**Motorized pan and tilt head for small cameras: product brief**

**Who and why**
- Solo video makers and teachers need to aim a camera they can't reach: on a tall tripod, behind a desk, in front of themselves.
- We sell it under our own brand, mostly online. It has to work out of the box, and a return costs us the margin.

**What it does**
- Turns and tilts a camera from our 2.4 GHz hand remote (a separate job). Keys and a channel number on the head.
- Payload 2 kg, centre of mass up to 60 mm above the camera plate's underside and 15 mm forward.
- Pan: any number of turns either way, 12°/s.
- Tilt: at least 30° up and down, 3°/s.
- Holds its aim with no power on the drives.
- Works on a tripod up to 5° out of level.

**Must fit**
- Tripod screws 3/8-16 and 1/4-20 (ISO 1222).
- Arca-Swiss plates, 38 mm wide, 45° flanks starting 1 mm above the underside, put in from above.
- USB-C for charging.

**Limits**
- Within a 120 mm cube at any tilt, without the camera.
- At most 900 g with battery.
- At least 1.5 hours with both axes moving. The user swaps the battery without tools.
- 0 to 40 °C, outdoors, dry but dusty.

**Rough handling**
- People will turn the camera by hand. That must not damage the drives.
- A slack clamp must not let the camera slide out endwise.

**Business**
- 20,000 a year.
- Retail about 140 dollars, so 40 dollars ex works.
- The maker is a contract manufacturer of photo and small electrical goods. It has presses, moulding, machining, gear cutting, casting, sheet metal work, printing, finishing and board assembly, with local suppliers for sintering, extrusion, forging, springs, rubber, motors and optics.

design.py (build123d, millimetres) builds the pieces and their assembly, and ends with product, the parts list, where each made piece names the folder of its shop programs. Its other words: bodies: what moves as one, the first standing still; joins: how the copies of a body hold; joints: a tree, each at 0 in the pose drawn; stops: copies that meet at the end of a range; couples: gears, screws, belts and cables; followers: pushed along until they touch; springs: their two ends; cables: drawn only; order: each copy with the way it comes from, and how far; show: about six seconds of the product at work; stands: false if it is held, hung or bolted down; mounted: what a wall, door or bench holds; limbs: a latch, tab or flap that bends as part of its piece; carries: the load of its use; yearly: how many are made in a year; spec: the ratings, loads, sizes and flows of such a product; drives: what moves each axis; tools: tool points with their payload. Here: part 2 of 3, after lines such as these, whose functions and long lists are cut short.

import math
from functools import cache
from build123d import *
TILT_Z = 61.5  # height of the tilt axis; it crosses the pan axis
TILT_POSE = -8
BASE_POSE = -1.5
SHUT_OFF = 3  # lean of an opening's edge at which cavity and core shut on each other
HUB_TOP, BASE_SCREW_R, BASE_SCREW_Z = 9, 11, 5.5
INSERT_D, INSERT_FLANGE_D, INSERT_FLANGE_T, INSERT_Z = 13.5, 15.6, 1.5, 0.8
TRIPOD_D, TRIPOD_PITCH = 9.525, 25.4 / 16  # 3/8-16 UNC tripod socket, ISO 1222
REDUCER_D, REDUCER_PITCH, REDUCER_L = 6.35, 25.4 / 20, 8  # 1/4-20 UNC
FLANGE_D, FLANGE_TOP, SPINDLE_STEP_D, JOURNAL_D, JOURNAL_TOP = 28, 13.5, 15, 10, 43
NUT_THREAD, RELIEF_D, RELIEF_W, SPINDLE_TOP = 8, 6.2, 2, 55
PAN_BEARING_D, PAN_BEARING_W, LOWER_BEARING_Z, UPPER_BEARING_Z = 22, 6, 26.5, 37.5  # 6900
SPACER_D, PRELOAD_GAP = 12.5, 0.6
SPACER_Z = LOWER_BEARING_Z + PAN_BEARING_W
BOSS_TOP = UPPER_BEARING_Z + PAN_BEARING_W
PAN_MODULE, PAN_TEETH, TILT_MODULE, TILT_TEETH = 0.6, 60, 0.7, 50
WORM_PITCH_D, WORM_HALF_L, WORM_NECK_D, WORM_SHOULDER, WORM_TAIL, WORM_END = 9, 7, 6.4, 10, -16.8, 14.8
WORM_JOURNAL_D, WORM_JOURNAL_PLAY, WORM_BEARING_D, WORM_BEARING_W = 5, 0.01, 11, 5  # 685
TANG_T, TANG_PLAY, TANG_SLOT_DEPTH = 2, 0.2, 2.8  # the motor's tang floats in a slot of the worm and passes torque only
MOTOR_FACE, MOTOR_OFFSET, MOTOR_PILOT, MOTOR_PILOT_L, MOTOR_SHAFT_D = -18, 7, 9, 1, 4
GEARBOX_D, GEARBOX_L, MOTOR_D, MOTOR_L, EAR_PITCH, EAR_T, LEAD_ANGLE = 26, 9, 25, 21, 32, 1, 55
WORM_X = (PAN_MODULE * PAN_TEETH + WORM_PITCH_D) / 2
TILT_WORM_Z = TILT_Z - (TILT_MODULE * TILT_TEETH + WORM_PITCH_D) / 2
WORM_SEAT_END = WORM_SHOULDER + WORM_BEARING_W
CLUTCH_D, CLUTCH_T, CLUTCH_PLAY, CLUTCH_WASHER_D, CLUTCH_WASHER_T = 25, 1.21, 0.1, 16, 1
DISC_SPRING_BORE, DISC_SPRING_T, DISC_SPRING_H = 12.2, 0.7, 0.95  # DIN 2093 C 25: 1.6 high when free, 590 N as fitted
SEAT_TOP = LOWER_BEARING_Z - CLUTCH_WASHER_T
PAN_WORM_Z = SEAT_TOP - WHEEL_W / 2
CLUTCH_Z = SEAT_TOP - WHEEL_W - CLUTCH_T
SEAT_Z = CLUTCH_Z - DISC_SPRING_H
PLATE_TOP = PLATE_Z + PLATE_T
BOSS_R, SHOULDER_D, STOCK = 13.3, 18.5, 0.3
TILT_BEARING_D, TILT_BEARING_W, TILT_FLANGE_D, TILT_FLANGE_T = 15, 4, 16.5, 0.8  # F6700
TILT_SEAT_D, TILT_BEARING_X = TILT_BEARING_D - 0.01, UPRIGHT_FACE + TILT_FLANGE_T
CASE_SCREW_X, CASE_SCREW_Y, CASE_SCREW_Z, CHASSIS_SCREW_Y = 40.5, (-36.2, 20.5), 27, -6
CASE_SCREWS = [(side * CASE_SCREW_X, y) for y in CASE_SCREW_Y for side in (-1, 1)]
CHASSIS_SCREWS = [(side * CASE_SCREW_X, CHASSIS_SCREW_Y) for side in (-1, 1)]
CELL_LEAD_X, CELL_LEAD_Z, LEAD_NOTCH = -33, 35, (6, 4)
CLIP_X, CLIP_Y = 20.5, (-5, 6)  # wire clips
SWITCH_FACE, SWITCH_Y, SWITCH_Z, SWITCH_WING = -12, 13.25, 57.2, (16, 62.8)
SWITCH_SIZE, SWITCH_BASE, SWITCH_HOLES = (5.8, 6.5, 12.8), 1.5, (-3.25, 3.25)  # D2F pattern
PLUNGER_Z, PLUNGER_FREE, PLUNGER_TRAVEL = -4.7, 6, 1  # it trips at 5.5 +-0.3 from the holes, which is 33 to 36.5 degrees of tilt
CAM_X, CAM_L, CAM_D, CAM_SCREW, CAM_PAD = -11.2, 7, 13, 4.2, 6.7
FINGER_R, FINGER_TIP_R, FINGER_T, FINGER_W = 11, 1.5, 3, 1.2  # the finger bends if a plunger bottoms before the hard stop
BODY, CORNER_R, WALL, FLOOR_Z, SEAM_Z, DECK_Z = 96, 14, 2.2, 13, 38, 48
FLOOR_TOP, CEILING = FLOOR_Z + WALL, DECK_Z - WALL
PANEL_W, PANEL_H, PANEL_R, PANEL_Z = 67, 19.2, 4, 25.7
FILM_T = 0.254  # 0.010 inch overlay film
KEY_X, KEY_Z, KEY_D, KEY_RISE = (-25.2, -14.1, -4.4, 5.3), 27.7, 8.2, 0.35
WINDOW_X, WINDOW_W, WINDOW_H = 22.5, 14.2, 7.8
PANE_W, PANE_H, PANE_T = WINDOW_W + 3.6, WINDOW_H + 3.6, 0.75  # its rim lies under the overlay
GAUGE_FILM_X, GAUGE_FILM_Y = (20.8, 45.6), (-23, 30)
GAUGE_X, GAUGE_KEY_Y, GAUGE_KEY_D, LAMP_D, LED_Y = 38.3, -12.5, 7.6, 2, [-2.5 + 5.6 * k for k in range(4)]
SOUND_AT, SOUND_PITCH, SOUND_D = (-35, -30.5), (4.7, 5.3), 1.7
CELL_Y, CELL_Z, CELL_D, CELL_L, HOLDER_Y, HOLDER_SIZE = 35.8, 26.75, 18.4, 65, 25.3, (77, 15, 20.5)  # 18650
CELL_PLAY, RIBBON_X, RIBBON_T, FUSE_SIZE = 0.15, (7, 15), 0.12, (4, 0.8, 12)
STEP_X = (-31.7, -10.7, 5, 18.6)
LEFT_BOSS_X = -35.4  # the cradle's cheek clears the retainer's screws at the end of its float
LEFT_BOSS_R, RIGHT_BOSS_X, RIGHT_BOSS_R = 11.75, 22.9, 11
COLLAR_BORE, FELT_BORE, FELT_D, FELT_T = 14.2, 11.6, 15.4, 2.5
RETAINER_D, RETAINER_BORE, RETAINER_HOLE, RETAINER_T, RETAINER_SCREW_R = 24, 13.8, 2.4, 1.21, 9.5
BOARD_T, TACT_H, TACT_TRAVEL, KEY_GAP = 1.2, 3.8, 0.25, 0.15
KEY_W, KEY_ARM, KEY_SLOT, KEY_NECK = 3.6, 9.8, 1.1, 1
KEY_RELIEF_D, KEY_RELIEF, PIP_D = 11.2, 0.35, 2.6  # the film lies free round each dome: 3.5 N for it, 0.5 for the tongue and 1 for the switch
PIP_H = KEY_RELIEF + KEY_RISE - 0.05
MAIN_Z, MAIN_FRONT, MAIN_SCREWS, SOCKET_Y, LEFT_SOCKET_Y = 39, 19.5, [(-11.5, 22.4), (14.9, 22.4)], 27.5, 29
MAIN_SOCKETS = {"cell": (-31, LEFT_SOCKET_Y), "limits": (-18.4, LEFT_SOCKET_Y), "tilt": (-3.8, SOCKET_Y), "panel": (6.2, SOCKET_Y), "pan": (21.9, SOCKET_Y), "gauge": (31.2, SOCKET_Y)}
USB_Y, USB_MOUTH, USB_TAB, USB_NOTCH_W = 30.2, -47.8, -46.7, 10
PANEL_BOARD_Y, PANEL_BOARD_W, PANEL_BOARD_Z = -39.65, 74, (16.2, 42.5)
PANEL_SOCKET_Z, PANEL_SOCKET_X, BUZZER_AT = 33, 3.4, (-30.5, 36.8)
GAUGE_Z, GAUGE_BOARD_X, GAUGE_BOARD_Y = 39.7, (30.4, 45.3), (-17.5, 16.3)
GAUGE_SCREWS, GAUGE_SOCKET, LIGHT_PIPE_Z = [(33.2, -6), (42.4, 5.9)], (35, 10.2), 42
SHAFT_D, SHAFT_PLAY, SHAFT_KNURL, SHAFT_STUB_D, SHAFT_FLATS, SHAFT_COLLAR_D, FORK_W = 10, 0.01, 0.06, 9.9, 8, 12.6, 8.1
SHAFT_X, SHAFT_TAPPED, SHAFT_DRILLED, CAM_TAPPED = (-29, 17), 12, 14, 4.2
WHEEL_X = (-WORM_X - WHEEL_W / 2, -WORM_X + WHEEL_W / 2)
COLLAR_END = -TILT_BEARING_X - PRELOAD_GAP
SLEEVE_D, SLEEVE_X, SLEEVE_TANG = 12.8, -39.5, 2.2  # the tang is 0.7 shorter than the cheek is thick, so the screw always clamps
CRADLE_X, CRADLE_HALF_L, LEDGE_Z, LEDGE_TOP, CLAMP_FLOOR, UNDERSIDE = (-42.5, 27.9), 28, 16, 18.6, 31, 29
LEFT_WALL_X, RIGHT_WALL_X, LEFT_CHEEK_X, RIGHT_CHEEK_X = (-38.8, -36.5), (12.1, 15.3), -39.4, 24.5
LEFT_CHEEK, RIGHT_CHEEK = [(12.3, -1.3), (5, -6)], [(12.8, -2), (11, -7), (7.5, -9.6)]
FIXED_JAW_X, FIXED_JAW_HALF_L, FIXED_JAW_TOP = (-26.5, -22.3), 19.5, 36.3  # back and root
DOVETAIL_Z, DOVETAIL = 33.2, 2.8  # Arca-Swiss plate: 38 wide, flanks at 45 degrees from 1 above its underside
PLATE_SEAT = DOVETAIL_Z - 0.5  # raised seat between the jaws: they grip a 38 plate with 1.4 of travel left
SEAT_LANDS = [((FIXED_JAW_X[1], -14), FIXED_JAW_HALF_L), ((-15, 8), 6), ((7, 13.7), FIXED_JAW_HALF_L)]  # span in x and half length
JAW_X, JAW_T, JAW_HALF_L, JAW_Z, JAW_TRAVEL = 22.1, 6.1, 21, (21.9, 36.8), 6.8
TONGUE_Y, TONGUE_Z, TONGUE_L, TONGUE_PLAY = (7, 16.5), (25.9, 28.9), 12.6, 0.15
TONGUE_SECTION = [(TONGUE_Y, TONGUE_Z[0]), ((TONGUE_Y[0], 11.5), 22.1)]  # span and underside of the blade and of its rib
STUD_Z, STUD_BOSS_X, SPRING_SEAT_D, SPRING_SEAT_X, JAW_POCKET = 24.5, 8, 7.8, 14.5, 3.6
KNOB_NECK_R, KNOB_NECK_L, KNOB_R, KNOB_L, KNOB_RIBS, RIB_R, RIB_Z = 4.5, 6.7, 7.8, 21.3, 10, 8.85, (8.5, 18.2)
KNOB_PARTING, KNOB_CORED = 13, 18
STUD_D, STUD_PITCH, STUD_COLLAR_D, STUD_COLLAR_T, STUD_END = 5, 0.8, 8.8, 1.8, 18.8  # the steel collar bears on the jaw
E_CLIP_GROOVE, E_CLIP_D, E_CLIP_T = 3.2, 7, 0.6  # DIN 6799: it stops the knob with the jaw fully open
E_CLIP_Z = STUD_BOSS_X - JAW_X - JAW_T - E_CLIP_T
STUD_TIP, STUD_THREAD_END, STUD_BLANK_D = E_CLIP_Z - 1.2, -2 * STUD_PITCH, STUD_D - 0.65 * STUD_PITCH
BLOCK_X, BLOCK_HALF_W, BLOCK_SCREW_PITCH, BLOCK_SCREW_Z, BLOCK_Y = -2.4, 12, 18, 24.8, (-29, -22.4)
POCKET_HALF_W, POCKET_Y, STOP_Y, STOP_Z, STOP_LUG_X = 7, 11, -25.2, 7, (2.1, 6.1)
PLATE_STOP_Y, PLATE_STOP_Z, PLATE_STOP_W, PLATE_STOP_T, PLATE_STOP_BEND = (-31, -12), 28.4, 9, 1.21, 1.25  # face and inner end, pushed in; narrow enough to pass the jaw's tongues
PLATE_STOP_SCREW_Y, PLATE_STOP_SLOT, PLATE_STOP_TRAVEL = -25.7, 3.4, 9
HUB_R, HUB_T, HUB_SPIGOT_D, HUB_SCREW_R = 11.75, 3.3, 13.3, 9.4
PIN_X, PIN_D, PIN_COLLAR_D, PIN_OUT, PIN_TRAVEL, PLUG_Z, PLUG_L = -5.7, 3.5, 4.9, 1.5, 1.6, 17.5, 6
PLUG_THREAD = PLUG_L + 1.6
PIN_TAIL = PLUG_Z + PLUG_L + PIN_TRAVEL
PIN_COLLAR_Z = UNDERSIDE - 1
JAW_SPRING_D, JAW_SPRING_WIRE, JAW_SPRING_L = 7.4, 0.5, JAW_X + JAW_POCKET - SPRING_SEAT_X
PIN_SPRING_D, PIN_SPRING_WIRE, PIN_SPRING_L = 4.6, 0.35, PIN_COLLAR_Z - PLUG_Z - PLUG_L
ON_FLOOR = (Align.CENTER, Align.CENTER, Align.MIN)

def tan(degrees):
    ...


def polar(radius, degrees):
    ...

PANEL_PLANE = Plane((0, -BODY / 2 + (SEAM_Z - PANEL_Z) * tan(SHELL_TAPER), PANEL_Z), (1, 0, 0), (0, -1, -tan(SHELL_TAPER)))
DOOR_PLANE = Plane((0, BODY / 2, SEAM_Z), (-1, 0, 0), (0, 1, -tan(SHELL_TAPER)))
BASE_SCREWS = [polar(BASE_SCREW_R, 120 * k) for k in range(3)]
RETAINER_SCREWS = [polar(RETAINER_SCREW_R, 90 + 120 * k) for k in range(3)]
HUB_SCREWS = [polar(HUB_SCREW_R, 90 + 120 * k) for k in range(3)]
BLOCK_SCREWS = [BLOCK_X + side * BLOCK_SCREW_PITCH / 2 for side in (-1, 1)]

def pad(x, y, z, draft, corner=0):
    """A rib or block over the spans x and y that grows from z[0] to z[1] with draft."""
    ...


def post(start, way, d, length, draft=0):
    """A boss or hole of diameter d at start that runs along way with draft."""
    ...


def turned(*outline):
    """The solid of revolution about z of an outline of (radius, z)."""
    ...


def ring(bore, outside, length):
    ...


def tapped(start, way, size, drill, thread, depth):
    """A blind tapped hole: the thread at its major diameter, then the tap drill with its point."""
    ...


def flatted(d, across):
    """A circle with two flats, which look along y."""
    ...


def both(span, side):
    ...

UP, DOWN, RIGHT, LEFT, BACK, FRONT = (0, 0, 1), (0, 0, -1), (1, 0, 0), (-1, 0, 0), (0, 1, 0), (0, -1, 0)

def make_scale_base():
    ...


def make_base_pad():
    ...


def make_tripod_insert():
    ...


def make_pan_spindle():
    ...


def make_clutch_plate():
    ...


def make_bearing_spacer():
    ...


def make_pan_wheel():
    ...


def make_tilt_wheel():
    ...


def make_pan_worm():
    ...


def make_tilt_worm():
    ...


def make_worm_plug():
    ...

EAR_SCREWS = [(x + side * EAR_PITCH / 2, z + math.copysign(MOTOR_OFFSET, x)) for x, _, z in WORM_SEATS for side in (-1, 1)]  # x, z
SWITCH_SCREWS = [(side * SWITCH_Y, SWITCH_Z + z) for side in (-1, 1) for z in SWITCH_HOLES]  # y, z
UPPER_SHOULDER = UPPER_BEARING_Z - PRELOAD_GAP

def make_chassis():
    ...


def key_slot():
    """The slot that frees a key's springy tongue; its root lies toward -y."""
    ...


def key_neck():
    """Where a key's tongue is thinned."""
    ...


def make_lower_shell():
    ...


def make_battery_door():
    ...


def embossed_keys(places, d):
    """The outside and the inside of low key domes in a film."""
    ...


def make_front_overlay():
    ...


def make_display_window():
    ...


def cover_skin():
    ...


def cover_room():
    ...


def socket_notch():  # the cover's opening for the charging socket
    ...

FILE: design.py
def make_top_cover():
    with BuildPart() as cover:
        add(cover_skin())
        add(cover_room(), mode=Mode.SUBTRACT)
        for x, y in CASE_SCREWS:
            add(post((x, y, CEILING), DOWN, 6.6, CEILING - PLATE_TOP, 0.75))
            add(pad((x, math.copysign(BODY / 2 - 1.6, x)), (y - 0.7, y + 0.7), (CEILING + 0.3, SEAM_Z + 1.6), 1))
            add(post((x, y, PLATE_TOP), UP, 2.4, 12, 0.5), mode=Mode.SUBTRACT)
        for side in (-1, 1):  # ribs that keep the panel board down
            add(pad(both((14, 15.4), side), (-BODY / 2 + 3.6, PANEL_BOARD_Y + 0.3), (CEILING, PANEL_BOARD_Z[1] + 0.1), 0.75))
        with Locations((*SOUND_AT, DECK_Z)):
            with GridLocations(*SOUND_PITCH, 2, 2):
                Hole(SOUND_D / 2, WALL)
        add(pad((GAUGE_FILM_X[0] - 0.2, BODY / 2 + 2), (GAUGE_FILM_Y[0] - 0.2, GAUGE_FILM_Y[1] + 0.2), (DECK_Z - FILM_T, DECK_Z), 0, 0.3), mode=Mode.SUBTRACT)
        with BuildSketch(Plane.XY.offset(CEILING)):  # under the overlay: key tongue and holes for the light pipes
            with Locations((GAUGE_X, GAUGE_KEY_Y)):
                add(key_slot(), rotation=-90)
            with Locations(*[(GAUGE_X, y) for y in LED_Y]):
                Circle(LAMP_D / 2)
        extrude(amount=WALL, mode=Mode.SUBTRACT)
        extrude(Location((GAUGE_X, GAUGE_KEY_Y, DECK_Z), (0, 0, -90)) * key_neck(), amount=KEY_NECK - WALL, mode=Mode.SUBTRACT)
        add(post((GAUGE_X, GAUGE_KEY_Y, CEILING), DOWN, 2.4, CEILING - GAUGE_Z - BOARD_T - TACT_H - KEY_GAP, 2))
        add(post((GAUGE_X, GAUGE_KEY_Y, DECK_Z - FILM_T), DOWN, KEY_RELIEF_D, KEY_RELIEF, 7), mode=Mode.SUBTRACT)
        add(post((GAUGE_X, GAUGE_KEY_Y, DECK_Z - FILM_T - KEY_RELIEF), UP, PIP_D, PIP_H, 10))
        for x, inward in ((LEFT_BOSS_X, RIGHT), (RIGHT_BOSS_X, LEFT)):
            add(post((x, 0, TILT_Z), inward, COLLAR_BORE + 0.2, 7.5, 0.75), mode=Mode.SUBTRACT)
        add(post((LEFT_BOSS_X, 0, TILT_Z), RIGHT, FELT_D + 0.1, FELT_T, 1), mode=Mode.SUBTRACT)
        for y, z in RETAINER_SCREWS:  # the pilot holes go through the wall
            add(post((LEFT_BOSS_X, y, TILT_Z + z), RIGHT, 1.75, 7, 0.5), mode=Mode.SUBTRACT)
        add(socket_notch(), mode=Mode.SUBTRACT)
        add(pad((USB_TAB - 0.19, -BODY / 2 + 3), (USB_Y - 5.8, USB_Y + 5.8), (SEAM_Z, MAIN_Z + BOARD_T + 0.5), 1), mode=Mode.SUBTRACT)
    return cover.part


def make_deck_overlay():
    with BuildPart() as film:
        add(pad(GAUGE_FILM_X, GAUGE_FILM_Y, (0, FILM_T), 0))
        outside, inside = embossed_keys([(GAUGE_X, GAUGE_KEY_Y)], GAUGE_KEY_D)
        add(outside)
        add(inside, mode=Mode.SUBTRACT)
        with Locations(*[(GAUGE_X, y, FILM_T) for y in LED_Y]):  # the light pipes end flush in these openings
            Hole(LAMP_D / 2 + 0.1)
    return film.part


def make_seal_retainer():
    with BuildPart() as retainer:
        with BuildSketch():
            Circle(RETAINER_D / 2)
            Circle(RETAINER_BORE / 2, mode=Mode.SUBTRACT)
            with Locations(*RETAINER_SCREWS):
                Circle(RETAINER_HOLE / 2, mode=Mode.SUBTRACT)
        extrude(amount=RETAINER_T)
    return retainer.part


# ---------------------------------------------------------------- boards
def make_main_board():
    half = BODY / 2 - WALL - 0.4
    with BuildPart() as board:
        with BuildSketch() as outline:
            RectangleRounded(2 * half, 2 * half, CORNER_R - WALL - 0.4)
            with Locations((0, USB_Y - 5.5)):
                Rectangle(BODY, BODY, align=(Align.CENTER, Align.MAX), mode=Mode.SUBTRACT)
                Rectangle(72.6, USB_Y - 5.5 - MAIN_FRONT, align=(Align.CENTER, Align.MAX))
            with Locations((USB_TAB, USB_Y)):
                Rectangle(5, 11, align=(Align.MIN, Align.CENTER))
            fillet([v for v in outline.vertices() if v.Y < USB_Y or -half + 0.5 > v.X and v.Y > USB_Y + 5], 0.6)
            with Locations(*MAIN_SCREWS):
                Circle(1.35, mode=Mode.SUBTRACT)
        extrude(amount=BOARD_T)
    return board.part


def make_panel_board():  # its y is the product's height
    with BuildPart() as board:
        add(pad((-PANEL_BOARD_W / 2, PANEL_BOARD_W / 2), PANEL_BOARD_Z, (0, BOARD_T), 0, 1))
    return board.part


def make_gauge_board():
    with BuildPart() as board:
        add(pad(GAUGE_BOARD_X, GAUGE_BOARD_Y, (0, BOARD_T), 0, 1))
        with Locations(*[(x, y, BOARD_T) for x, y in GAUGE_SCREWS]):
            Hole(1.2)
    return board.part


# ---------------------------------------------------------------- tilt shaft and limit cam: z runs to the right, x down
def make_tilt_shaft():
    (left, right), r, stub, knurl = SHAFT_X, (SHAFT_D - SHAFT_PLAY) / 2, SHAFT_STUB_D / 2, (SHAFT_D + SHAFT_KNURL) / 2
    with BuildPart() as shaft:
        add(turned((0, left), (stub - 0.4, left), (stub, left + 0.4), (stub, WHEEL_X[0]), (knurl, WHEEL_X[0] + 0.5), (knurl, WHEEL_X[1]), (SHAFT_COLLAR_D / 2, WHEEL_X[1]),
                   (SHAFT_COLLAR_D / 2, COLLAR_END), (r, COLLAR_END), (r, right - 0.3), (r - 0.3, right), (0, right)))
        for side in (-1, 1):
            for span in ((left, WHEEL_X[0] + 0.3), (TILT_BEARING_X - 0.3, right)):
                add(pad((-SHAFT_D, SHAFT_D), both((SHAFT_FLATS / 2, SHAFT_D), side), span, 0), mode=Mode.SUBTRACT)
        add(tapped((0, 0, left), UP, 5, 4.2, SHAFT_TAPPED, SHAFT_DRILLED), mode=Mode.SUBTRACT)
        add(tapped((0, 0, right), DOWN, 5, 4.2, SHAFT_TAPPED, SHAFT_DRILLED), mode=Mode.SUBTRACT)
        add(tapped((-r, 0, CAM_X + CAM_SCREW), RIGHT, 2, 1.6, CAM_TAPPED, CAM_TAPPED + 0.8), mode=Mode.SUBTRACT)
    return shaft.part


def make_tilt_sleeve():  # one screw draws cheek, sleeve and wheel against the shaft's collar
    length = WHEEL_X[0] - SLEEVE_X
    with BuildPart() as sleeve:
        add(post((0, 0, SLEEVE_X), UP, SLEEVE_D, length, 1))
        chamfer(sleeve.edges().group_by(Axis.Z)[-1], 0.3)
        extrude(Plane.XY.offset(SLEEVE_X) * flatted(SLEEVE_D, FORK_W - 0.06), amount=-SLEEVE_TANG, taper=2)
        extrude(Plane.XY.offset(WHEEL_X[0]) * flatted(SHAFT_STUB_D + 0.15, SHAFT_FLATS + 0.15), amount=SHAFT_X[0] - WHEEL_X[0] - 0.5, taper=0.6, mode=Mode.SUBTRACT)
        add(post((0, 0, WHEEL_X[0]), DOWN, 6.7, length + SLEEVE_TANG, 2.5), mode=Mode.SUBTRACT)
    return sleeve.part


@cache
def limit_cam_moulding():
    with BuildPart() as cam:
        with BuildSketch():
            Circle(CAM_D / 2)
            Rectangle(CAM_PAD, 4.6, align=(Align.MAX, Align.CENTER))  # seat of the screw's head
        extrude(amount=CAM_L, taper=0.5)
        with BuildSketch():
            with Locations((FINGER_R, 0)):
                Circle(FINGER_TIP_R)
            Rectangle(FINGER_R, FINGER_W, align=(Align.MIN, Align.CENTER))
        extrude(amount=FINGER_T, taper=0.5)
        add(turned((0, 0), (SHAFT_D / 2 + 0.4, 0), (SHAFT_D / 2 + 0.03, 0.4), (SHAFT_D / 2 + 0.03, CAM_L), (0, CAM_L)), mode=Mode.SUBTRACT)
    return cam.part


def make_limit_cam():
    with BuildPart() as cam:
        add(limit_cam_moulding())
        add(post((-CAM_PAD, 0, CAM_SCREW), RIGHT, 2.1, CAM_PAD), mode=Mode.SUBTRACT)
    return cam.part


# ---------------------------------------------------------------- cradle and clamp
def cheek(outer_x, inner_x, corners):
    """A tapered leg under the ledge, with a hole for the hub plate on the right and a fork on the left; its inner face has draft."""
    side, bottom = math.copysign(1, outer_x), corners[-1][1]
    half = [(CRADLE_HALF_L, LEDGE_Z), *corners]
    with BuildPart() as leg:
        with BuildSketch(Plane.YZ.offset(outer_x)) as outline:
            Polygon(*half[::-1], *[(-y, z) for y, z in half], align=None)
            fillet([v for v in outline.vertices() if v.Y < LEDGE_Z - 1 and (side > 0 or v.Y > bottom)], 2.5)
            if side > 0:
                Circle(HUB_SPIGOT_D / 2 + 0.1, mode=Mode.SUBTRACT)
            else:
                with Locations((0, SLEEVE_D / 2 + 0.3)):
                    RectangleRounded(FORK_W, 2 * SLEEVE_D, 1, align=(Align.CENTER, Align.MAX), mode=Mode.SUBTRACT)
        extrude(amount=5, dir=(-side, 0, 0))
        with BuildSketch(Plane.XZ):
            foot = inner_x + side * (LEDGE_Z - bottom + 1) * tan(0.75)
            Polygon((outer_x, LEDGE_Z), (inner_x, LEDGE_Z), (foot, bottom - 1), (outer_x, bottom - 1), align=None)
        extrude(amount=BODY, both=True, mode=Mode.INTERSECT)
    return leg.part


@cache
def cradle_casting():
    (left, right), lean = CRADLE_X, (CLAMP_FLOOR - LEDGE_TOP) * tan(1)
    slot = (BLOCK_X - BLOCK_HALF_W - 0.2, BLOCK_X + BLOCK_HALF_W + 0.2)
    end, seat = CRADLE_HALF_L + 1, -BLOCK_Y[1]
    with BuildPart() as cradle:
        with BuildSketch(Plane.XZ) as section:
            Polygon((left, LEDGE_Z), (LEFT_WALL_X[1], LEDGE_Z), (LEFT_WALL_X[1] + 0.3, UNDERSIDE), (RIGHT_WALL_X[0] - 0.3, UNDERSIDE), (RIGHT_WALL_X[0], LEDGE_Z),
                    (right, LEDGE_Z), (right - 0.1, LEDGE_TOP), (RIGHT_WALL_X[1], LEDGE_TOP), (RIGHT_WALL_X[1] - lean, CLAMP_FLOOR),
                    (LEFT_WALL_X[0] + lean, CLAMP_FLOOR), (LEFT_WALL_X[0], LEDGE_TOP), (left + 0.1, LEDGE_TOP), align=None)
            ledges = section.vertices().group_by(Axis.Y)[1].sort_by(Axis.X)
            fillet([*section.vertices().group_by(Axis.Y)[-1], ledges[0], ledges[-1]], 1.2)
            fillet([section.vertices().sort_by_distance((x, LEDGE_TOP, 0))[0] for x in (LEFT_WALL_X[0], RIGHT_WALL_X[1])], 0.5)
            fillet(section.vertices().sort_by_distance((LEFT_WALL_X[1], UNDERSIDE, 0))[0], 1)
        extrude(amount=end, both=True)
        for side in (-1, 1):  # rims, ribs and bosses round the pocket of an end block
            add(pad((LEFT_WALL_X[1] - 1, slot[0] - 1), both((CRADLE_HALF_L - 3, end), side), (UNDERSIDE, 24.7), 2))
            add(pad((slot[0] - 2.2, slot[0]), both((POCKET_Y - 1, end), side), (UNDERSIDE, 22), 1.5))
            add(pad((slot[1], RIGHT_WALL_X[0] + 1), both((TONGUE_Y[1] + 1, end), side), (UNDERSIDE, 22.2), 1.5))
            add(pad((slot[0] - 1.6, 2), both((POCKET_Y - 2.2, POCKET_Y), side), (UNDERSIDE, 22.8), 1.5))
            add(pad((slot[0] - 1, BLOCK_SCREWS[0] + 3), both((TONGUE_Y[1] + 0.4, seat), side), (UNDERSIDE, 21.6), 0.6))
            add(pad((BLOCK_SCREWS[1] - 3, RIGHT_WALL_X[0] + 1), both((TONGUE_Y[1] + 0.4, seat), side), (UNDERSIDE, 21.6), 0.6))
        add(pad((STUD_BOSS_X, RIGHT_WALL_X[0] + 1), (-5, 5), (UNDERSIDE, STUD_Z - 5), 1.5))
        add(post((PIN_X, 0, UNDERSIDE), DOWN, 9.2, UNDERSIDE - PLUG_Z, 1.5))
        with BuildSketch(Plane.YZ) as ends:  # the die's halves shut on each other along the open ends
            top = CRADLE_HALF_L - (CLAMP_FLOOR - LEDGE_Z) * tan(SHUT_OFF)
            Polygon((-CRADLE_HALF_L, LEDGE_Z), (CRADLE_HALF_L, LEDGE_Z), (top, CLAMP_FLOOR), (-top, CLAMP_FLOOR), align=None)
            fillet(ends.vertices().group_by(Axis.Y)[-1], 0.8)
        extrude(amount=BODY, both=True, mode=Mode.INTERSECT)
        for x, half in SEAT_LANDS:
            add(pad(x, (-half, half), (CLAMP_FLOOR, PLATE_SEAT), 1.5))
        for side in (-1, 1):
            add(pad((BLOCK_X - POCKET_HALF_W, BLOCK_X + POCKET_HALF_W), both((POCKET_Y - 0.07, end), side), (CLAMP_FLOOR, UNDERSIDE), 2), mode=Mode.SUBTRACT)
        with BuildPart(mode=Mode.PRIVATE) as jaw:  # fixed jaw, with stock for its dovetail
            add(pad((FIXED_JAW_X[0] - 0.15, FIXED_JAW_X[1] + DOVETAIL + 0.15), (-FIXED_JAW_HALF_L, FIXED_JAW_HALF_L), (CLAMP_FLOOR, FIXED_JAW_TOP), 1.5))
            chamfer(jaw.edges().group_by(Axis.Z)[-1].sort_by(Axis.X)[0], 1.2)
        add(jaw.part)
        add(cheek(left, LEFT_CHEEK_X, LEFT_CHEEK))
        add(cheek(right, RIGHT_CHEEK_X, RIGHT_CHEEK))
        add(pad((STEP_X[3] + 1, RIGHT_CHEEK_X + 1), (-1.3, 1.3), (LEDGE_Z, RIGHT_BOSS_R + 0.8), 2))  # gusset
        with BuildSketch(Plane.YZ.offset(RIGHT_WALL_X[0] - 0.5)):  # guides for the jaw's tongues
            for span, under in TONGUE_SECTION:
                with Locations(*[(side * sum(span) / 2, UNDERSIDE) for side in (-1, 1)]):
                    Rectangle(span[1] - span[0] + 2 * TONGUE_PLAY, UNDERSIDE - under + TONGUE_PLAY, align=(Align.CENTER, Align.MAX))
        extrude(amount=4, mode=Mode.SUBTRACT)
        add(post((SPRING_SEAT_X, 0, STUD_Z), RIGHT, SPRING_SEAT_D, 1), mode=Mode.SUBTRACT)
        add(post((SPRING_SEAT_X, 0, STUD_Z), LEFT, 3.8, SPRING_SEAT_X - STUD_BOSS_X, 3), mode=Mode.SUBTRACT)
        add(post((PIN_X, 0, PLUG_Z), UP, 4.6, UNDERSIDE - PLUG_Z - 1.5, 3), mode=Mode.SUBTRACT)
    return cradle.part


def pin_seat(d):
    """The height at a diameter of the cone that the safety pin's collar rests in."""
    return UNDERSIDE + (5 - d) / 2 / tan(59)


def make_cradle():
    root = FIXED_JAW_X[1]
    with BuildPart() as cradle:
        add(cradle_casting())
        with BuildSketch(Plane.XZ):
            Polygon((root, PLATE_SEAT), (root + 4, PLATE_SEAT), (root + 4, DOVETAIL_Z + 4), (root, DOVETAIL_Z), align=None)
        extrude(amount=FIXED_JAW_HALF_L + 1, both=True, mode=Mode.SUBTRACT)
        add(post((SPRING_SEAT_X, 0, STUD_Z), LEFT, 5, SPRING_SEAT_X - STUD_BOSS_X + 0.5), mode=Mode.SUBTRACT)
        for x in BLOCK_SCREWS:
            for side in (-1, 1):
                add(post((x, side * TONGUE_Y[1], BLOCK_SCREW_Z), (0, side, 0), 3, 7), mode=Mode.SUBTRACT)
        for y, z in HUB_SCREWS:
            add(post((CRADLE_X[1], y, z), LEFT, 2, 4), mode=Mode.SUBTRACT)
        with Locations((PIN_X, 0, 0)):  # bore of the safety pin, tapped M6 for its plug
            add(turned((0, PLUG_Z), (3, PLUG_Z), (3, PLUG_Z + PLUG_THREAD), (2.5, PLUG_Z + PLUG_THREAD), (2.5, UNDERSIDE), (PIN_D / 2 + 0.05, pin_seat(PIN_D + 0.1)),
                       (PIN_D / 2 + 0.05, PLATE_SEAT), (0, PLATE_SEAT)), mode=Mode.SUBTRACT)
    return cradle.part


@cache
def end_block_casting():
    front, back = BLOCK_Y
    half = [(BLOCK_HALF_W, 28.6), (BLOCK_HALF_W, 21.3), (STOP_LUG_X[1], 21.3)]
    with BuildPart() as block:
        with BuildSketch(Plane.XZ.offset(-STOP_Y)) as face:
            Polygon(*[(-x, z) for x, z in half], (-STOP_LUG_X[1], 18.2), (-4.6, 18.2), (-4.6, 11.8), (STOP_LUG_X[0], 11.8), (STOP_LUG_X[0], 3),
                    (STOP_LUG_X[1], 3), *half[::-1], align=None)
            with Locations((0, 26.4)):
                RectangleRounded(6.4, 10, 1.2, mode=Mode.SUBTRACT)
        extrude(amount=4, taper=1.5, both=True)
        with BuildSketch(Plane.XZ.offset(-STOP_Y)):  # bridge between the arms, which carries the plate stop
            with Locations((0, 24.3)):
                Rectangle(8, 8.6)
        extrude(amount=4, taper=1.5, both=True)
        with BuildSketch(Plane.YZ):
            with BuildLine():
                nose = CenterArc((STOP_Y, STOP_Z), 3.2, 180, 180)
                Polyline(nose @ 1, ((nose @ 1).X, 17.8), (back, 18.2), (back, 30), (front, 30), (front, 18.2), ((nose @ 0).X, 18.1), nose @ 0)
            make_face()
        extrude(amount=BODY, both=True, mode=Mode.INTERSECT)
        for side in (-1, 1):
            add(post((side * BLOCK_SCREW_PITCH / 2, back, BLOCK_SCREW_Z), FRONT, 3.9, back - front, 2.5), mode=Mode.SUBTRACT)
        with BuildSketch(Plane((0.5, back + 0.5, 16.4), RIGHT, FRONT)):  # cored from behind
            RectangleRounded(6.2, 5, 1.2)
        extrude(amount=4.3, taper=5, mode=Mode.SUBTRACT)
    return block.part


def make_end_block():
    with BuildPart() as block:
        add(end_block_casting())
        add(post((STOP_LUG_X[0] - 1, STOP_Y, STOP_Z), RIGHT, 4, 5), mode=Mode.SUBTRACT)
        add(pad((-BLOCK_HALF_W - 1, BLOCK_HALF_W + 1), (BLOCK_Y[0] - 1, BLOCK_Y[1] + 1), (PLATE_STOP_Z, PLATE_STOP_Z + 1), 0), mode=Mode.SUBTRACT)  # flat seat of the plate stop
        add(post((0, PLATE_STOP_SCREW_Y, PLATE_STOP_Z), DOWN, 3, 6), mode=Mode.SUBTRACT)
    return block.part


def make_plate_stop():
    """A bent strap on an end block; its slot lets the user set it to the plate's length."""
    (face, end), low, high = PLATE_STOP_Y, PLATE_STOP_Z, PLATE_STOP_Z + PLATE_STOP_T
    with BuildPart() as stop:
        with BuildSketch(Plane.YZ) as section:
            Polygon((end, low), (face - PLATE_STOP_T, low), (face - PLATE_STOP_T, FIXED_JAW_TOP), (face, FIXED_JAW_TOP), (face, high), (end, high), align=None)
            fillet(section.vertices().sort_by_distance((face, high, 0))[0], PLATE_STOP_BEND)
            fillet(section.vertices().sort_by_distance((face - PLATE_STOP_T, low, 0))[0], PLATE_STOP_BEND + PLATE_STOP_T)
        extrude(amount=PLATE_STOP_W / 2, both=True)
        fillet(stop.edges().filter_by(Axis.Y).group_by(Axis.Z)[-1], 2)
        with BuildSketch(Plane.XY.offset(low)):
            with Locations((0, PLATE_STOP_SCREW_Y + PLATE_STOP_TRAVEL / 2)):
                SlotCenterToCenter(PLATE_STOP_TRAVEL, PLATE_STOP_SLOT, rotation=90)
        extrude(amount=PLATE_STOP_T, mode=Mode.SUBTRACT)
    return stop.part


def make_moving_jaw():
    bottom, top = JAW_Z
    with BuildPart() as jaw:
        with BuildSketch(Plane.YZ.offset(JAW_X)):
            with Locations((0, (bottom + top) / 2)):
                RectangleRounded(2 * JAW_HALF_L, top - bottom, 0.8)
            with Locations((0, STUD_Z)):
                Circle(5.3)
        extrude(amount=JAW_T, taper=1.5)
        chamfer(jaw.faces().sort_by(Axis.X)[-1].edges(), 0.4)
        with BuildPart(mode=Mode.PRIVATE) as lip:
            with BuildSketch(Plane((JAW_X, 0, top - 3), BACK, LEFT)):
                RectangleRounded(2 * JAW_HALF_L, 6, 0.8)
            extrude(amount=DOVETAIL, taper=1.5)
            with BuildSketch(Plane.XZ):
                Polygon((JAW_X, DOVETAIL_Z), (JAW_X - 4, DOVETAIL_Z + 4), (JAW_X - 4, bottom), (JAW_X, bottom), align=None)
            extrude(amount=BODY, both=True, mode=Mode.SUBTRACT)
        add(lip.part)
        for span, under in TONGUE_SECTION:
            with BuildSketch(Plane((JAW_X, 0, (under + TONGUE_Z[1]) / 2), BACK, LEFT)):
                with Locations(*[(side * sum(span) / 2, 0) for side in (-1, 1)]):
                    Rectangle(span[1] - span[0], TONGUE_Z[1] - under)
            extrude(amount=TONGUE_L, taper=0.6)
        add(post((JAW_X, 0, STUD_Z), RIGHT, SPRING_SEAT_D + 0.4, JAW_POCKET, 3.5), mode=Mode.SUBTRACT)
        add(post((JAW_X + JAW_POCKET, 0, STUD_Z), RIGHT, 5.7, JAW_T - JAW_POCKET, 4), mode=Mode.SUBTRACT)
    return jaw.part


def make_clamp_knob():
    slim = lambda z: KNOB_R - abs(z - KNOB_PARTING) * tan(1)
    with BuildPart() as knob:
        with BuildSketch(Plane.XZ) as section:
            Polygon((0, STUD_COLLAR_T), (STUD_COLLAR_D / 2, STUD_COLLAR_T), (KNOB_NECK_R + 0.1, KNOB_CORED), (6, KNOB_CORED), (6.15, KNOB_NECK_L), (slim(KNOB_NECK_L), KNOB_NECK_L),
                    (KNOB_R, KNOB_PARTING), (slim(KNOB_L), KNOB_L), (0, KNOB_L), align=None)
            fillet(section.vertices().sort_by_distance((KNOB_R, KNOB_L, 0))[0], 1.6)
            fillet(section.vertices().sort_by_distance((KNOB_R, KNOB_NECK_L, 0))[0], 0.8)
        revolve(axis=Axis.Z)
        with BuildPart(mode=Mode.PRIVATE) as rib:
            for end in RIB_Z:
                add(pad((KNOB_R - 0.8, RIB_R), (-0.9, 0.9), (KNOB_PARTING, end), 1))
            chamfer([e for e in rib.edges() if e.center().X > KNOB_R + 0.6 and abs(e.center().Z - KNOB_PARTING) > 1], 0.3)
        with PolarLocations(0, KNOB_RIBS):
            add(rib.part)
        add(make_clamp_stud(), mode=Mode.SUBTRACT)
    return knob.part


def stud_profile(thread_d):
    """The stud's outline with its thread at a diameter; its knurled end lies in the knob."""
    r, blank = thread_d / 2, STUD_BLANK_D / 2
    return [(0, STUD_TIP), (r, STUD_TIP), (r, STUD_THREAD_END), (blank, STUD_THREAD_END), (blank, 0), (STUD_COLLAR_D / 2, 0), (STUD_COLLAR_D / 2, STUD_COLLAR_T), (blank, STUD_COLLAR_T), (blank, STUD_END), (0, STUD_END)]


@cache
def make_clamp_stud():
    with BuildPart() as stud:
        add(turned(*stud_profile(STUD_D)))
        with Locations((0, 0, E_CLIP_Z - 0.05)):
            add(ring(E_CLIP_GROOVE, E_CLIP_D, E_CLIP_T + 0.05), mode=Mode.SUBTRACT)
    return stud.part


def make_hub_plate():  # its spigot reaches through the cover to the shaft's end and the right bearing's inner ring
    tip, floor = TILT_BEARING_X - CRADLE_X[1], SHAFT_X[1] - CRADLE_X[1]
    with BuildPart() as hub:
        add(turned((3.3, tip), (HUB_SPIGOT_D / 2 - 0.55, tip), (HUB_SPIGOT_D / 2 - 0.25, tip + 0.3), (HUB_SPIGOT_D / 2, 0), (HUB_R, 0),
                   (HUB_R - 0.08, HUB_T - 0.3), (HUB_R - 0.38, HUB_T), (2.65, HUB_T)))
        extrude(Plane.XY.offset(tip).rotated((0, 0, 90)) * flatted(SHAFT_D + 0.1, SHAFT_FLATS + 0.1), amount=floor - tip, taper=0.6, mode=Mode.SUBTRACT)
        for x, y in HUB_SCREWS:
            add(post((x, y, 0), UP, 2.45, HUB_T, 2), mode=Mode.SUBTRACT)
    return hub.part


PIN_PROFILE = [(0, PIN_TAIL), (PIN_D / 2 - 0.2, PIN_TAIL), (PIN_D / 2, PIN_TAIL + 0.2), (PIN_D / 2, PIN_COLLAR_Z), (PIN_COLLAR_D / 2, PIN_COLLAR_Z), (PIN_COLLAR_D / 2, pin_seat(PIN_COLLAR_D)),
               (PIN_D / 2, pin_seat(PIN_D)), (PIN_D / 2, PLATE_SEAT + PIN_OUT - 0.5), (PIN_D / 2 - 0.5, PLATE_SEAT + PIN_OUT), (0, PLATE_SEAT + PIN_OUT)]


def make_safety_pin():
    with BuildPart() as pin:
        add(turned(*PIN_PROFILE))
    return pin.part


def make_jaw_spring():
    with BuildPart() as spring:
        add(ring(JAW_SPRING_D - 2 * JAW_SPRING_WIRE, JAW_SPRING_D, JAW_SPRING_L))
    return spring.part


def make_pin_spring():
    with BuildPart() as spring:
        add(ring(PIN_SPRING_D - 2 * PIN_SPRING_WIRE, PIN_SPRING_D, PIN_SPRING_L))
    return spring.part


# ---------------------------------------------------------------- bought parts
def shank(d, length, point=None):
    tip = [(0.1 * d, -length), (d / 2, 0.8 * d - length)] if point else [(0.38 * d, -length), (d / 2, 0.12 * d - length)]
    return [(0, -length), *tip, (d / 2, 0)]


@cache
def pan_screw(d, length, tapping=False):
    head, high = {2: (4, 1.6), 2.2: (4.2, 1.8), 2.5: (5, 2.1), 2.9: (5.5, 2.4), 3: (5.6, 2.4)}[d]
    with BuildPart() as screw:
        with BuildSketch(Plane.XZ):
            with BuildLine():
                Polyline((0.29 * head, high), (0, high), *shank(d, length, tapping), (head / 2, 0), (head / 2, 0.42 * high))
                RadiusArc((head / 2, 0.42 * high), (0.29 * head, high), -0.8 * high)
            make_face()
        revolve(axis=Axis.Z)
        with BuildSketch(Plane((0, 0, high), RIGHT, DOWN)):  # cross recess
            Rectangle(0.55 * head, 0.16 * head)
            Rectangle(0.16 * head, 0.55 * head)
        extrude(amount=0.55 * high, taper=10, mode=Mode.SUBTRACT)
    return screw.part


@cache
def socket_screw(d, length, head):
    """A hexagon socket screw with a "cap", "knurled" or "button" head, or a "set" screw."""
    r, high, key = {("cap", 4): (3.5, 4, 3), ("knurled", 5): (4.25, 5, 4), ("button", 5): (4.75, 2.75, 3), ("set", 6): (0, 0, 3)}[head, d]
    crown = {"set": [], "button": [(r, 0), (r, 0.4), (0.9 * r, 1.1), (0.7 * r, 2), (0.4 * r, high)]}.get(head, [(r, 0), (r, 0.9 * high), (0.9 * r, high)])
    with BuildPart() as screw:
        add(turned(*shank(d, length), *crown, (0, high)))
        with BuildSketch(Plane.XY.offset(high)):
            RegularPolygon(key / 2, 6, major_radius=False)
        extrude(amount=-0.55 * high if high else -0.39 * length, mode=Mode.SUBTRACT)
        if head == "knurled":
            with BuildSketch(Plane.XY.offset(0.5)):
                with PolarLocations(r, 30):
                    Rectangle(0.25, 0.25, rotation=45)
            extrude(amount=high, mode=Mode.SUBTRACT)
    return screw.part


def e_clip():
    with BuildPart() as clip:
        add(ring(E_CLIP_GROOVE, E_CLIP_D, E_CLIP_T))
        add(pad((0, E_CLIP_D), (-1.4, 1.4), (0, E_CLIP_T), 0), mode=Mode.SUBTRACT)
    return clip.part


def disc_spring():
    bore, rim = DISC_SPRING_BORE / 2, CLUTCH_D / 2
    return turned((bore, 0), (rim, DISC_SPRING_H - DISC_SPRING_T), (rim, DISC_SPRING_H), (bore, DISC_SPRING_T))


def lock_nut():
    with BuildPart() as nut:
        with BuildSketch():
            RegularPolygon(6.5, 6, major_radius=False)
        extrude(amount=6.8)
        add(turned((0, 6.8), (6.1, 6.8), (6.1, 8.2), (5.2, 9.2), (0, 9.2)))
        Hole(NUT_THREAD / 2)
    return nut.part


def thread_reducer():
    bore, outside = REDUCER_D / 2, TRIPOD_D / 2
    return turned((bore, -0.6), (5.7, -0.6), (5.7, 0), (outside, 0), (outside, REDUCER_L), (bore, REDUCER_L))


def outer_ring(inner, outside, width):
    """A bearing's outer ring with its shields, which stand back from the faces."""
    a, b, c = inner / 2 + 0.01, (inner + 1.4 * outside) / 4.8, outside / 2
    return turned((a, 0.3), (b, 0.3), (b, 0), (c, 0), (c, width), (b, width), (b, width - 0.3), (a, width - 0.3))


def flanged_outer_ring():
    with BuildPart() as outer:
        add(outer_ring(11.6, TILT_BEARING_D, TILT_BEARING_W))
        add(ring(TILT_BEARING_D - 1, TILT_FLANGE_D, TILT_FLANGE_T))
    return outer.part


def gearmotor_case():
    """A 25 mm can stepper on a flat spur gearbox with two ears; the output is at the origin."""
    with BuildPart() as case:
        with Locations((-MOTOR_OFFSET, 0, 0)):
            add(turned((0, 0), (GEARBOX_D / 2, 0), (GEARBOX_D / 2, -GEARBOX_L), (MOTOR_D / 2, -GEARBOX_L), (MOTOR_D / 2, 0.6 - MOTOR_L), (MOTOR_D / 2 - 0.6, -MOTOR_L), (0, -MOTOR_L)))
            add(pad((11, 14.5), (-4, 4), (-18, -12), 0), rotation=(0, 0, LEAD_ANGLE))  # lead cover
        with BuildSketch():
            with Locations((-MOTOR_OFFSET, 0)):
                SlotCenterToCenter(EAR_PITCH, 7, rotation=90)
                with GridLocations(0, EAR_PITCH, 1, 2):
                    Circle(3.4 / 2, mode=Mode.SUBTRACT)
        extrude(amount=-EAR_T)
        add(post((0, 0, 0), UP, MOTOR_PILOT - 0.03, MOTOR_PILOT_L))
        add(post((0, 0, MOTOR_PILOT_L), DOWN, MOTOR_SHAFT_D, MOTOR_PILOT_L + 5.1), mode=Mode.SUBTRACT)
    return case.part


def gearmotor_output():
    d, end = MOTOR_SHAFT_D - 0.04, WORM_TAIL + TANG_SLOT_DEPTH - 0.3 - MOTOR_FACE
    with BuildPart() as output:
        add(post((0, 0, end), DOWN, d, end + 5))
        with BuildSketch(Plane.YZ):  # two flats, with a lead-in for the worm's slot
            Polygon((d, MOTOR_PILOT_L), (d, end), (TANG_T / 2 - 0.3, end), (TANG_T / 2, end - 0.3), (TANG_T / 2, MOTOR_PILOT_L), align=None)
            mirror(about=Plane.YZ)
        extrude(amount=d, both=True, mode=Mode.SUBTRACT)
    return output.part


def microswitch():
    wide, deep, high = SWITCH_SIZE
    top = SWITCH_BASE - deep
    with BuildPart() as switch:
        add(pad((-wide / 2, wide / 2), (top, SWITCH_BASE), (-high / 2, high / 2), 0))
        for z in (-5.08, 0, 5.08):
            add(pad((-0.45, 0.45), (SWITCH_BASE, SWITCH_BASE + 2.2), (z - 0.2, z + 0.2), 0))
        add(pad((-1.5, 1.5), (top, top + 1 + PLUNGER_TRAVEL), (PLUNGER_Z - 0.85, PLUNGER_Z + 0.85), 0), mode=Mode.SUBTRACT)
        for z in SWITCH_HOLES:
            add(post((-wide / 2, 0, z), RIGHT, 2.1, wide), mode=Mode.SUBTRACT)
    return switch.part


def microswitch_plunger():
    return pad((-1.45, 1.45), (-PLUNGER_FREE, SWITCH_BASE - SWITCH_SIZE[1] + 1), (PLUNGER_Z - 0.8, PLUNGER_Z + 0.8), 0)


def light_pipe():
    r, top = LAMP_D / 2 - 0.05, DECK_Z
    return turned((0, LIGHT_PIPE_Z), (r + 0.4, LIGHT_PIPE_Z), (r + 0.4, CEILING), (r, CEILING), (r, top - 0.15), (r - 0.15, top), (0, top))


def wire_clip():
    with BuildPart() as clip:
        add(pad((-5, 5), (-4, 4), (0, 1), 0, 1))
        with BuildSketch(Plane.XZ):
            with Locations((0, 2.5)):
                RectangleRounded(10, 5, 1.2)
                RectangleRounded(8, 3, 0.4, mode=Mode.SUBTRACT)
            with Locations((2, 4.5)):  # the leads are pressed in through this gap
                Rectangle(0.8, 1, mode=Mode.SUBTRACT)
        extrude(amount=1.5, both=True)
    return clip.part


def key_switch():
    with BuildPart() as switch:
        Box(4.5, 4.5, 3, align=ON_FLOOR)
        add(post((0, 0, 3), DOWN, 2.45, 1 + TACT_TRAVEL), mode=Mode.SUBTRACT)
    return switch.part


def display():
    with BuildPart() as module:
        Box(15, 10, 3.3, align=ON_FLOOR)
        with BuildSketch(Plane.XY.offset(3.3)):
            with GridLocations(6.8, 0, 2, 1):
                with GridLocations(0, 3, 1, 3):
                    SlotOverall(2.8, 0.7)
                with GridLocations(3.7, 3, 2, 2):
                    SlotOverall(2.3, 0.7, rotation=90)
        extrude(amount=-0.3, mode=Mode.SUBTRACT)
    return module.part


PLUG_BACK, PLUG_AXIS = -5.6, 1.7  # where the wires leave a 1.25 mm plug


@cache
def plug(ways, grip=0.02):
    half = (ways - 1) * 1.25 / 2 + 0.9 + grip
    with BuildPart() as housing:
        add(pad((-half, half), (PLUG_BACK, -1), (0.6, 2.8), 0))
        add(pad((-0.5, 0.5), (PLUG_BACK, -1), (2.8, 3.1), 0))  # key
    return housing.part


@cache
def socket(ways):
    half = (ways - 1) * 1.25 / 2 + 1.5
    with BuildPart() as header:
        add(pad((-half, half), (-4.45, 1.05), (0, 3.5), 0))
        add(plug(ways, 0), mode=Mode.SUBTRACT)
    return header.part


def usb_socket():  # USB Type-C receptacle, mouth at the origin
    with BuildPart() as receptacle:
        with BuildSketch(Plane((0, 0, 1.6), BACK, RIGHT)):
            SlotOverall(8.94, 3.2)
        extrude(amount=6.8)
        with BuildSketch(Plane((0, 0, 1.6), BACK, RIGHT)):
            SlotOverall(8.34, 2.56)
            Rectangle(6.7, 0.7, mode=Mode.SUBTRACT)
        extrude(amount=6.2, mode=Mode.SUBTRACT)
    return receptacle.part

def cell():
    r = CELL_D / 2
    return turned((0, 0), (r - 0.4, 0), (r, 0.5), (r, CELL_L - 1.7), (r - 0.4, CELL_L - 1.2), (3.3, CELL_L - 1.2), (3.3, CELL_L), (0, CELL_L))


def cell_holder():
    long, deep, high = HOLDER_SIZE
    with BuildPart() as holder:
        add(pad((-long / 2, long / 2), (HOLDER_Y - CELL_Y, HOLDER_Y - CELL_Y + deep), (-high / 2, high / 2), 0))
        with BuildSketch(Plane.YZ):
            SlotCenterPoint((5, 0), (0, 0), CELL_D + 2 * CELL_PLAY)
        extrude(amount=long / 2 - 2.5, both=True, mode=Mode.SUBTRACT)
        for side in (-1, 1):  # contacts
            add(post((side * CELL_L / 2, 0, 0), (side, 0, 0), 6, 4))
    return holder.part


def pull_ribbon():
    """It is stuck under the holder's upper lip and runs behind the cell, so that its tail rolls the cell out."""
    r = CELL_D / 2 + CELL_PLAY
    with BuildPart() as ribbon:
        with BuildSketch(Plane.YZ.offset(RIBBON_X[0])):
            with BuildLine():
                arcs = [CenterArc((0, 0), radius, 90, 300) for radius in (r, r - RIBBON_T)]
                lip = HOLDER_Y + HOLDER_SIZE[1] - CELL_Y
                Polyline(arcs[0] @ 0, (lip, r), (lip, r - RIBBON_T), arcs[1] @ 0)
                Line(arcs[0] @ 1, arcs[1] @ 1)
            make_face()
        extrude(amount=RIBBON_X[1] - RIBBON_X[0], dir=RIGHT)
    return ribbon.part


# ---------------------------------------------------------------- where things stand
def at(origin, way=UP, across=None):
    """The place whose z runs along way."""
    return Location(Plane(origin, x_dir=across, z_dir=way))


def spun(degrees):
    return Location((0, 0, 0), (0, 0, degrees))


def along(z):
    return Location((0, 0, z))


BASE = spun(BASE_POSE)
CRADLE = Location((0, 0, TILT_Z), (TILT_POSE, 0, 0))
SHAFT = CRADLE * at((0, 0, 0), RIGHT, DOWN)
TILT_DRIVE, PAN_DRIVE = at((-WORM_X, 0, TILT_WORM_Z), BACK, UP), at((WORM_X, 0, PAN_WORM_Z), BACK, DOWN)
DRIVES = (PAN_DRIVE, TILT_DRIVE)
PAN_WORM, TILT_WORM = PAN_DRIVE * spun(90 - PAN_TEETH * BASE_POSE), TILT_DRIVE * spun(-TILT_TEETH * TILT_POSE)
WORM_BEARING_Z = (-WORM_SEAT_END, WORM_SHOULDER)
KNOB = CRADLE * at((JAW_X + JAW_T, 0, STUD_Z), RIGHT, (0, *polar(1, 96)))
BLOCKS = [CRADLE * Location((BLOCK_X, 0, 0), (0, 0, turn)) for turn in (0, 180)]
HUB = CRADLE * at((CRADLE_X[1], 0, 0), RIGHT, BACK)
RETAINER = at((LEFT_BOSS_X, 0, TILT_Z), LEFT, FRONT)
SWITCHES = [Location((SWITCH_FACE + SWITCH_SIZE[0] / 2, side * SWITCH_Y, SWITCH_Z), (0, 0, 90 - 90 * side)) for side in (-1, 1)]
PANEL_BOARD = at((0, PANEL_BOARD_Y, 0), FRONT, RIGHT)
KEYS = [*[PANEL_BOARD * Location((x, KEY_Z, BOARD_T)) for x in KEY_X], Location((GAUGE_X, GAUGE_KEY_Y, GAUGE_Z + BOARD_T))]
PORTS = {name: Location((x, y, MAIN_Z + BOARD_T)) for name, (x, y) in MAIN_SOCKETS.items()}
PORTS["panel board"] = at((PANEL_SOCKET_X, PANEL_BOARD_Y, PANEL_SOCKET_Z), BACK, RIGHT)
PORTS["gauge board"] = at((*GAUGE_SOCKET, GAUGE_Z), DOWN, BACK)
FOUR_WAY, SIX_WAY, SEVEN_WAY = ("tilt", "pan"), ("gauge", "gauge board", "cell"), ("panel", "panel board")
TILT_BEARINGS = [at((side * TILT_BEARING_X, 0, TILT_Z), (-side, 0, 0)) for side in (-1, 1)]
FUSE = Location((CELL_LEAD_X, HOLDER_Y - FUSE_SIZE[1] / 2, CELL_LEAD_Z + 1 - FUSE_SIZE[2]))
SPRING_WASHER_T, FORK_WASHER_T = 1.2, 2  # DIN 127 and DIN 7349

if __name__ == "__main__":
    end_block, plate_stop, worm_plug, pipe, clip = make_end_block(), make_plate_stop(), make_worm_plug(), light_pipe(), wire_clip()
    motor_case, motor_output, switch, plunger, key = gearmotor_case(), gearmotor_output(), microswitch(), microswitch_plunger(), key_switch()
    pan_inner, pan_outer = ring(JOURNAL_D, 13.8, PAN_BEARING_W), outer_ring(13.8, PAN_BEARING_D, PAN_BEARING_W)
    tilt_inner, tilt_outer = ring(SHAFT_D, 11.6, TILT_BEARING_W), flanged_outer_ring()
    worm_inner, worm_outer = ring(WORM_JOURNAL_D, 6.9, WORM_BEARING_W), outer_ring(6.9, WORM_BEARING_D, WORM_BEARING_W)
    assembly = Compound(children=[
        BASE * make_scale_base(),  # Scale base-1
        BASE * make_base_pad(),  # Base pad-1
        BASE * make_tripod_insert(),  # Tripod insert-1
        along(INSERT_Z) * thread_reducer(),  # Thread reducer-1
        BASE * make_pan_spindle(),  # Pan spindle-1
        *[BASE * at((x, y, BASE_SCREW_Z), DOWN) * pan_screw(3, 8) for x, y in BASE_SCREWS],  # Base screw
        along(SEAT_Z) * disc_spring(),  # Clutch spring-1
        BASE * along(CLUTCH_Z) * make_clutch_plate(),  # Clutch plate-1
        BASE * at((0, 0, PAN_WORM_Z), DOWN, RIGHT) * make_pan_wheel(),  # Pan wheel-1
        along(SEAT_TOP) * ring(JOURNAL_D + 0.05, CLUTCH_WASHER_D, CLUTCH_WASHER_T),  # Clutch washer-1
        *[along(z) * pan_inner for z in (LOWER_BEARING_Z, UPPER_BEARING_Z)],  # Pan bearing inner ring
        *[along(z) * pan_outer for z in (LOWER_BEARING_Z, UPPER_BEARING_Z)],  # Pan bearing outer ring
        along(SPACER_Z) * make_bearing_spacer(),  # Bearing spacer-1
        along(UPPER_SHOULDER) * ring(SHOULDER_D, PAN_BEARING_D - 0.3, PRELOAD_GAP),  # Pan wave washer-1
        along(BOSS_TOP) * ring(8.4, 16, 1.6),  # Spindle washer-1
        along(BOSS_TOP + 1.6) * lock_nut(),  # Lock nut-1
        Location() * make_chassis(),  # Chassis-1
        *[drive * along(z) * worm_inner for drive in DRIVES for z in WORM_BEARING_Z],  # Worm bearing inner ring
        *[drive * along(z) * worm_outer for drive in DRIVES for z in WORM_BEARING_Z],  # Worm bearing outer ring
        *[drive * along(WORM_SEAT_END) * worm_plug for drive in DRIVES],  # Worm plug
        PAN_WORM * make_pan_worm(),  # Pan worm-1
        TILT_WORM * make_tilt_worm(),  # Tilt worm-1
        PAN_DRIVE * along(MOTOR_FACE) * motor_case,  # Pan gearmotor-1
        PAN_WORM * along(MOTOR_FACE) * motor_output,  # Pan gearmotor shaft-1
        TILT_DRIVE * along(MOTOR_FACE) * motor_case,  # Tilt gearmotor-1
        TILT_WORM * along(MOTOR_FACE) * motor_output,  # Tilt gearmotor shaft-1
        *[at((x, MOTOR_FACE - EAR_T, z), FRONT) * pan_screw(3, 5) for x, z in EAR_SCREWS],  # Motor screw
        *[place * switch for place in SWITCHES],  # Limit switch
        *[place * plunger for place in SWITCHES],  # Limit plunger
        *[at((SWITCH_FACE + SWITCH_SIZE[0], y, z), RIGHT) * pan_screw(2, 8) for y, z in SWITCH_SCREWS],  # Switch screw
        *[Location((CLIP_X, y, PLATE_TOP)) * clip for y in CLIP_Y],  # Wire clip
        *[Location((x, y, PLATE_TOP)) * pan_screw(2.9, 9.5, True) for x, y in CHASSIS_SCREWS],  # Chassis screw
        Location() * make_lower_shell(),  # Lower shell-1
        Location(PANEL_PLANE.offset(-FILM_T)) * make_front_overlay(),  # Front overlay-1
        Location(PANEL_PLANE) * Location((WINDOW_X, KEY_Z - PANEL_Z, -FILM_T - PANE_T)) * make_display_window(),  # Display window-1
        Location(DOOR_PLANE) * make_battery_door(),  # Battery door-1
        Location((0, CELL_Y, CELL_Z)) * cell_holder(),  # Cell holder-1
        FUSE * Box(*FUSE_SIZE, align=ON_FLOOR),  # Cell fuse-1
        Location((0, CELL_Y, CELL_Z)) * pull_ribbon(),  # Pull ribbon-1
        at((-CELL_L / 2, CELL_Y, CELL_Z), RIGHT) * cell(),  # Cell-1
        along(MAIN_Z) * make_main_board(),  # Main board-1
        *[at((x, y, MAIN_Z + BOARD_T)) * pan_screw(2.5, 6) for x, y in MAIN_SCREWS],  # Main board screw
        Location((USB_MOUTH, USB_Y, MAIN_Z + BOARD_T)) * usb_socket(),  # Charging socket-1
        PANEL_BOARD * make_panel_board(),  # Panel board-1
        *[place * key for place in KEYS],  # Key switch
        *[place * post((0, 0, 2), UP, 2.4, TACT_H - 2) for place in KEYS],  # Key button
        PANEL_BOARD * Location((WINDOW_X, KEY_Z, BOARD_T)) * display(),  # Display-1
        along(GAUGE_Z) * make_gauge_board(),  # Gauge board-1
        *[Location((x, y, GAUGE_Z + BOARD_T)) * pan_screw(2, 5) for x, y in GAUGE_SCREWS],  # Gauge board screw
        PORTS["limits"] * socket(3),  # Three-way socket-1
        PORTS["limits"] * plug(3),  # Three-way plug-1
        *[PORTS[name] * socket(4) for name in FOUR_WAY],  # Four-way socket
        *[PORTS[name] * plug(4) for name in FOUR_WAY],  # Four-way plug
        *[PORTS[name] * socket(6) for name in SIX_WAY],  # Six-way socket
        *[PORTS[name] * plug(6) for name in SIX_WAY],  # Six-way plug
        *[PORTS[name] * socket(7) for name in SEVEN_WAY],  # Seven-way socket
        *[PORTS[name] * plug(7) for name in SEVEN_WAY],  # Seven-way plug
        Location() * make_top_cover(),  # Top cover-1
        along(DECK_Z - FILM_T) * make_deck_overlay(),  # Deck overlay-1
        *[Location((GAUGE_X, y, 0)) * pipe for y in LED_Y],  # Light pipe
        *[at((x, y, CASE_SCREW_Z), DOWN) * pan_screw(2.9, 13, True) for x, y in CASE_SCREWS],  # Case screw
        *[place * tilt_inner for place in TILT_BEARINGS],  # Tilt bearing inner ring
        *[place * tilt_outer for place in TILT_BEARINGS],  # Tilt bearing outer ring
        at((LEFT_BOSS_X, 0, TILT_Z), RIGHT) * ring(FELT_BORE, FELT_D, FELT_T),  # Felt seal-1
        RETAINER * make_seal_retainer(),  # Seal retainer-1
        *[RETAINER * Location((x, y, RETAINER_T)) * pan_screw(2.2, 6.5, True) for x, y in RETAINER_SCREWS],  # Retainer screw
        SHAFT * make_tilt_shaft(),  # Tilt shaft-1
        SHAFT * along(-WORM_X) * make_tilt_wheel(),  # Tilt wheel-1
        SHAFT * make_tilt_sleeve(),  # Tilt sleeve-1
        SHAFT * along(CAM_X) * make_limit_cam(),  # Limit cam-1
        SHAFT * at((-CAM_PAD + CAM_SCREW * tan(0.5), 0, CAM_X + CAM_SCREW), LEFT) * pan_screw(2, 5),  # Cam screw-1
        SHAFT * along(COLLAR_END) * ring(SHAFT_D + 0.1, 12.6, PRELOAD_GAP),  # Tilt wave washer-1
        CRADLE * make_cradle(),  # Cradle-1
        SHAFT * along(CRADLE_X[0] - FORK_WASHER_T) * ring(5.3, 15, FORK_WASHER_T),  # Fork washer-1
        SHAFT * at((0, 0, CRADLE_X[0] - FORK_WASHER_T), DOWN) * socket_screw(5, 25, "button"),  # Fork screw-1
        HUB * make_hub_plate(),  # Hub plate-1
        *[HUB * Location((x, y, HUB_T)) * pan_screw(2, 6) for x, y in HUB_SCREWS],  # Hub plate screw
        HUB * along(HUB_T) * ring(5.1, 9.2, SPRING_WASHER_T),  # Lock washer-1
        HUB * along(HUB_T + SPRING_WASHER_T) * socket_screw(5, 25, "knurled"),  # Hub cap screw-1
        *[place * end_block for place in BLOCKS],  # End block
        *[place * at((side * BLOCK_SCREW_PITCH / 2, BLOCK_Y[0], BLOCK_SCREW_Z), FRONT, RIGHT) * pan_screw(3, 12) for place in BLOCKS for side in (-1, 1)],  # End block screw
        *[place * at((STOP_LUG_X[0], STOP_Y, STOP_Z), LEFT) * socket_screw(4, 4, "cap") for place in BLOCKS],  # Stop screw
        *[place * plate_stop for place in BLOCKS],  # Plate stop
        *[place * Location((0, PLATE_STOP_SCREW_Y, PLATE_STOP_Z + PLATE_STOP_T)) * pan_screw(3, 6) for place in BLOCKS],  # Plate stop screw
        CRADLE * make_moving_jaw(),  # Moving jaw-1
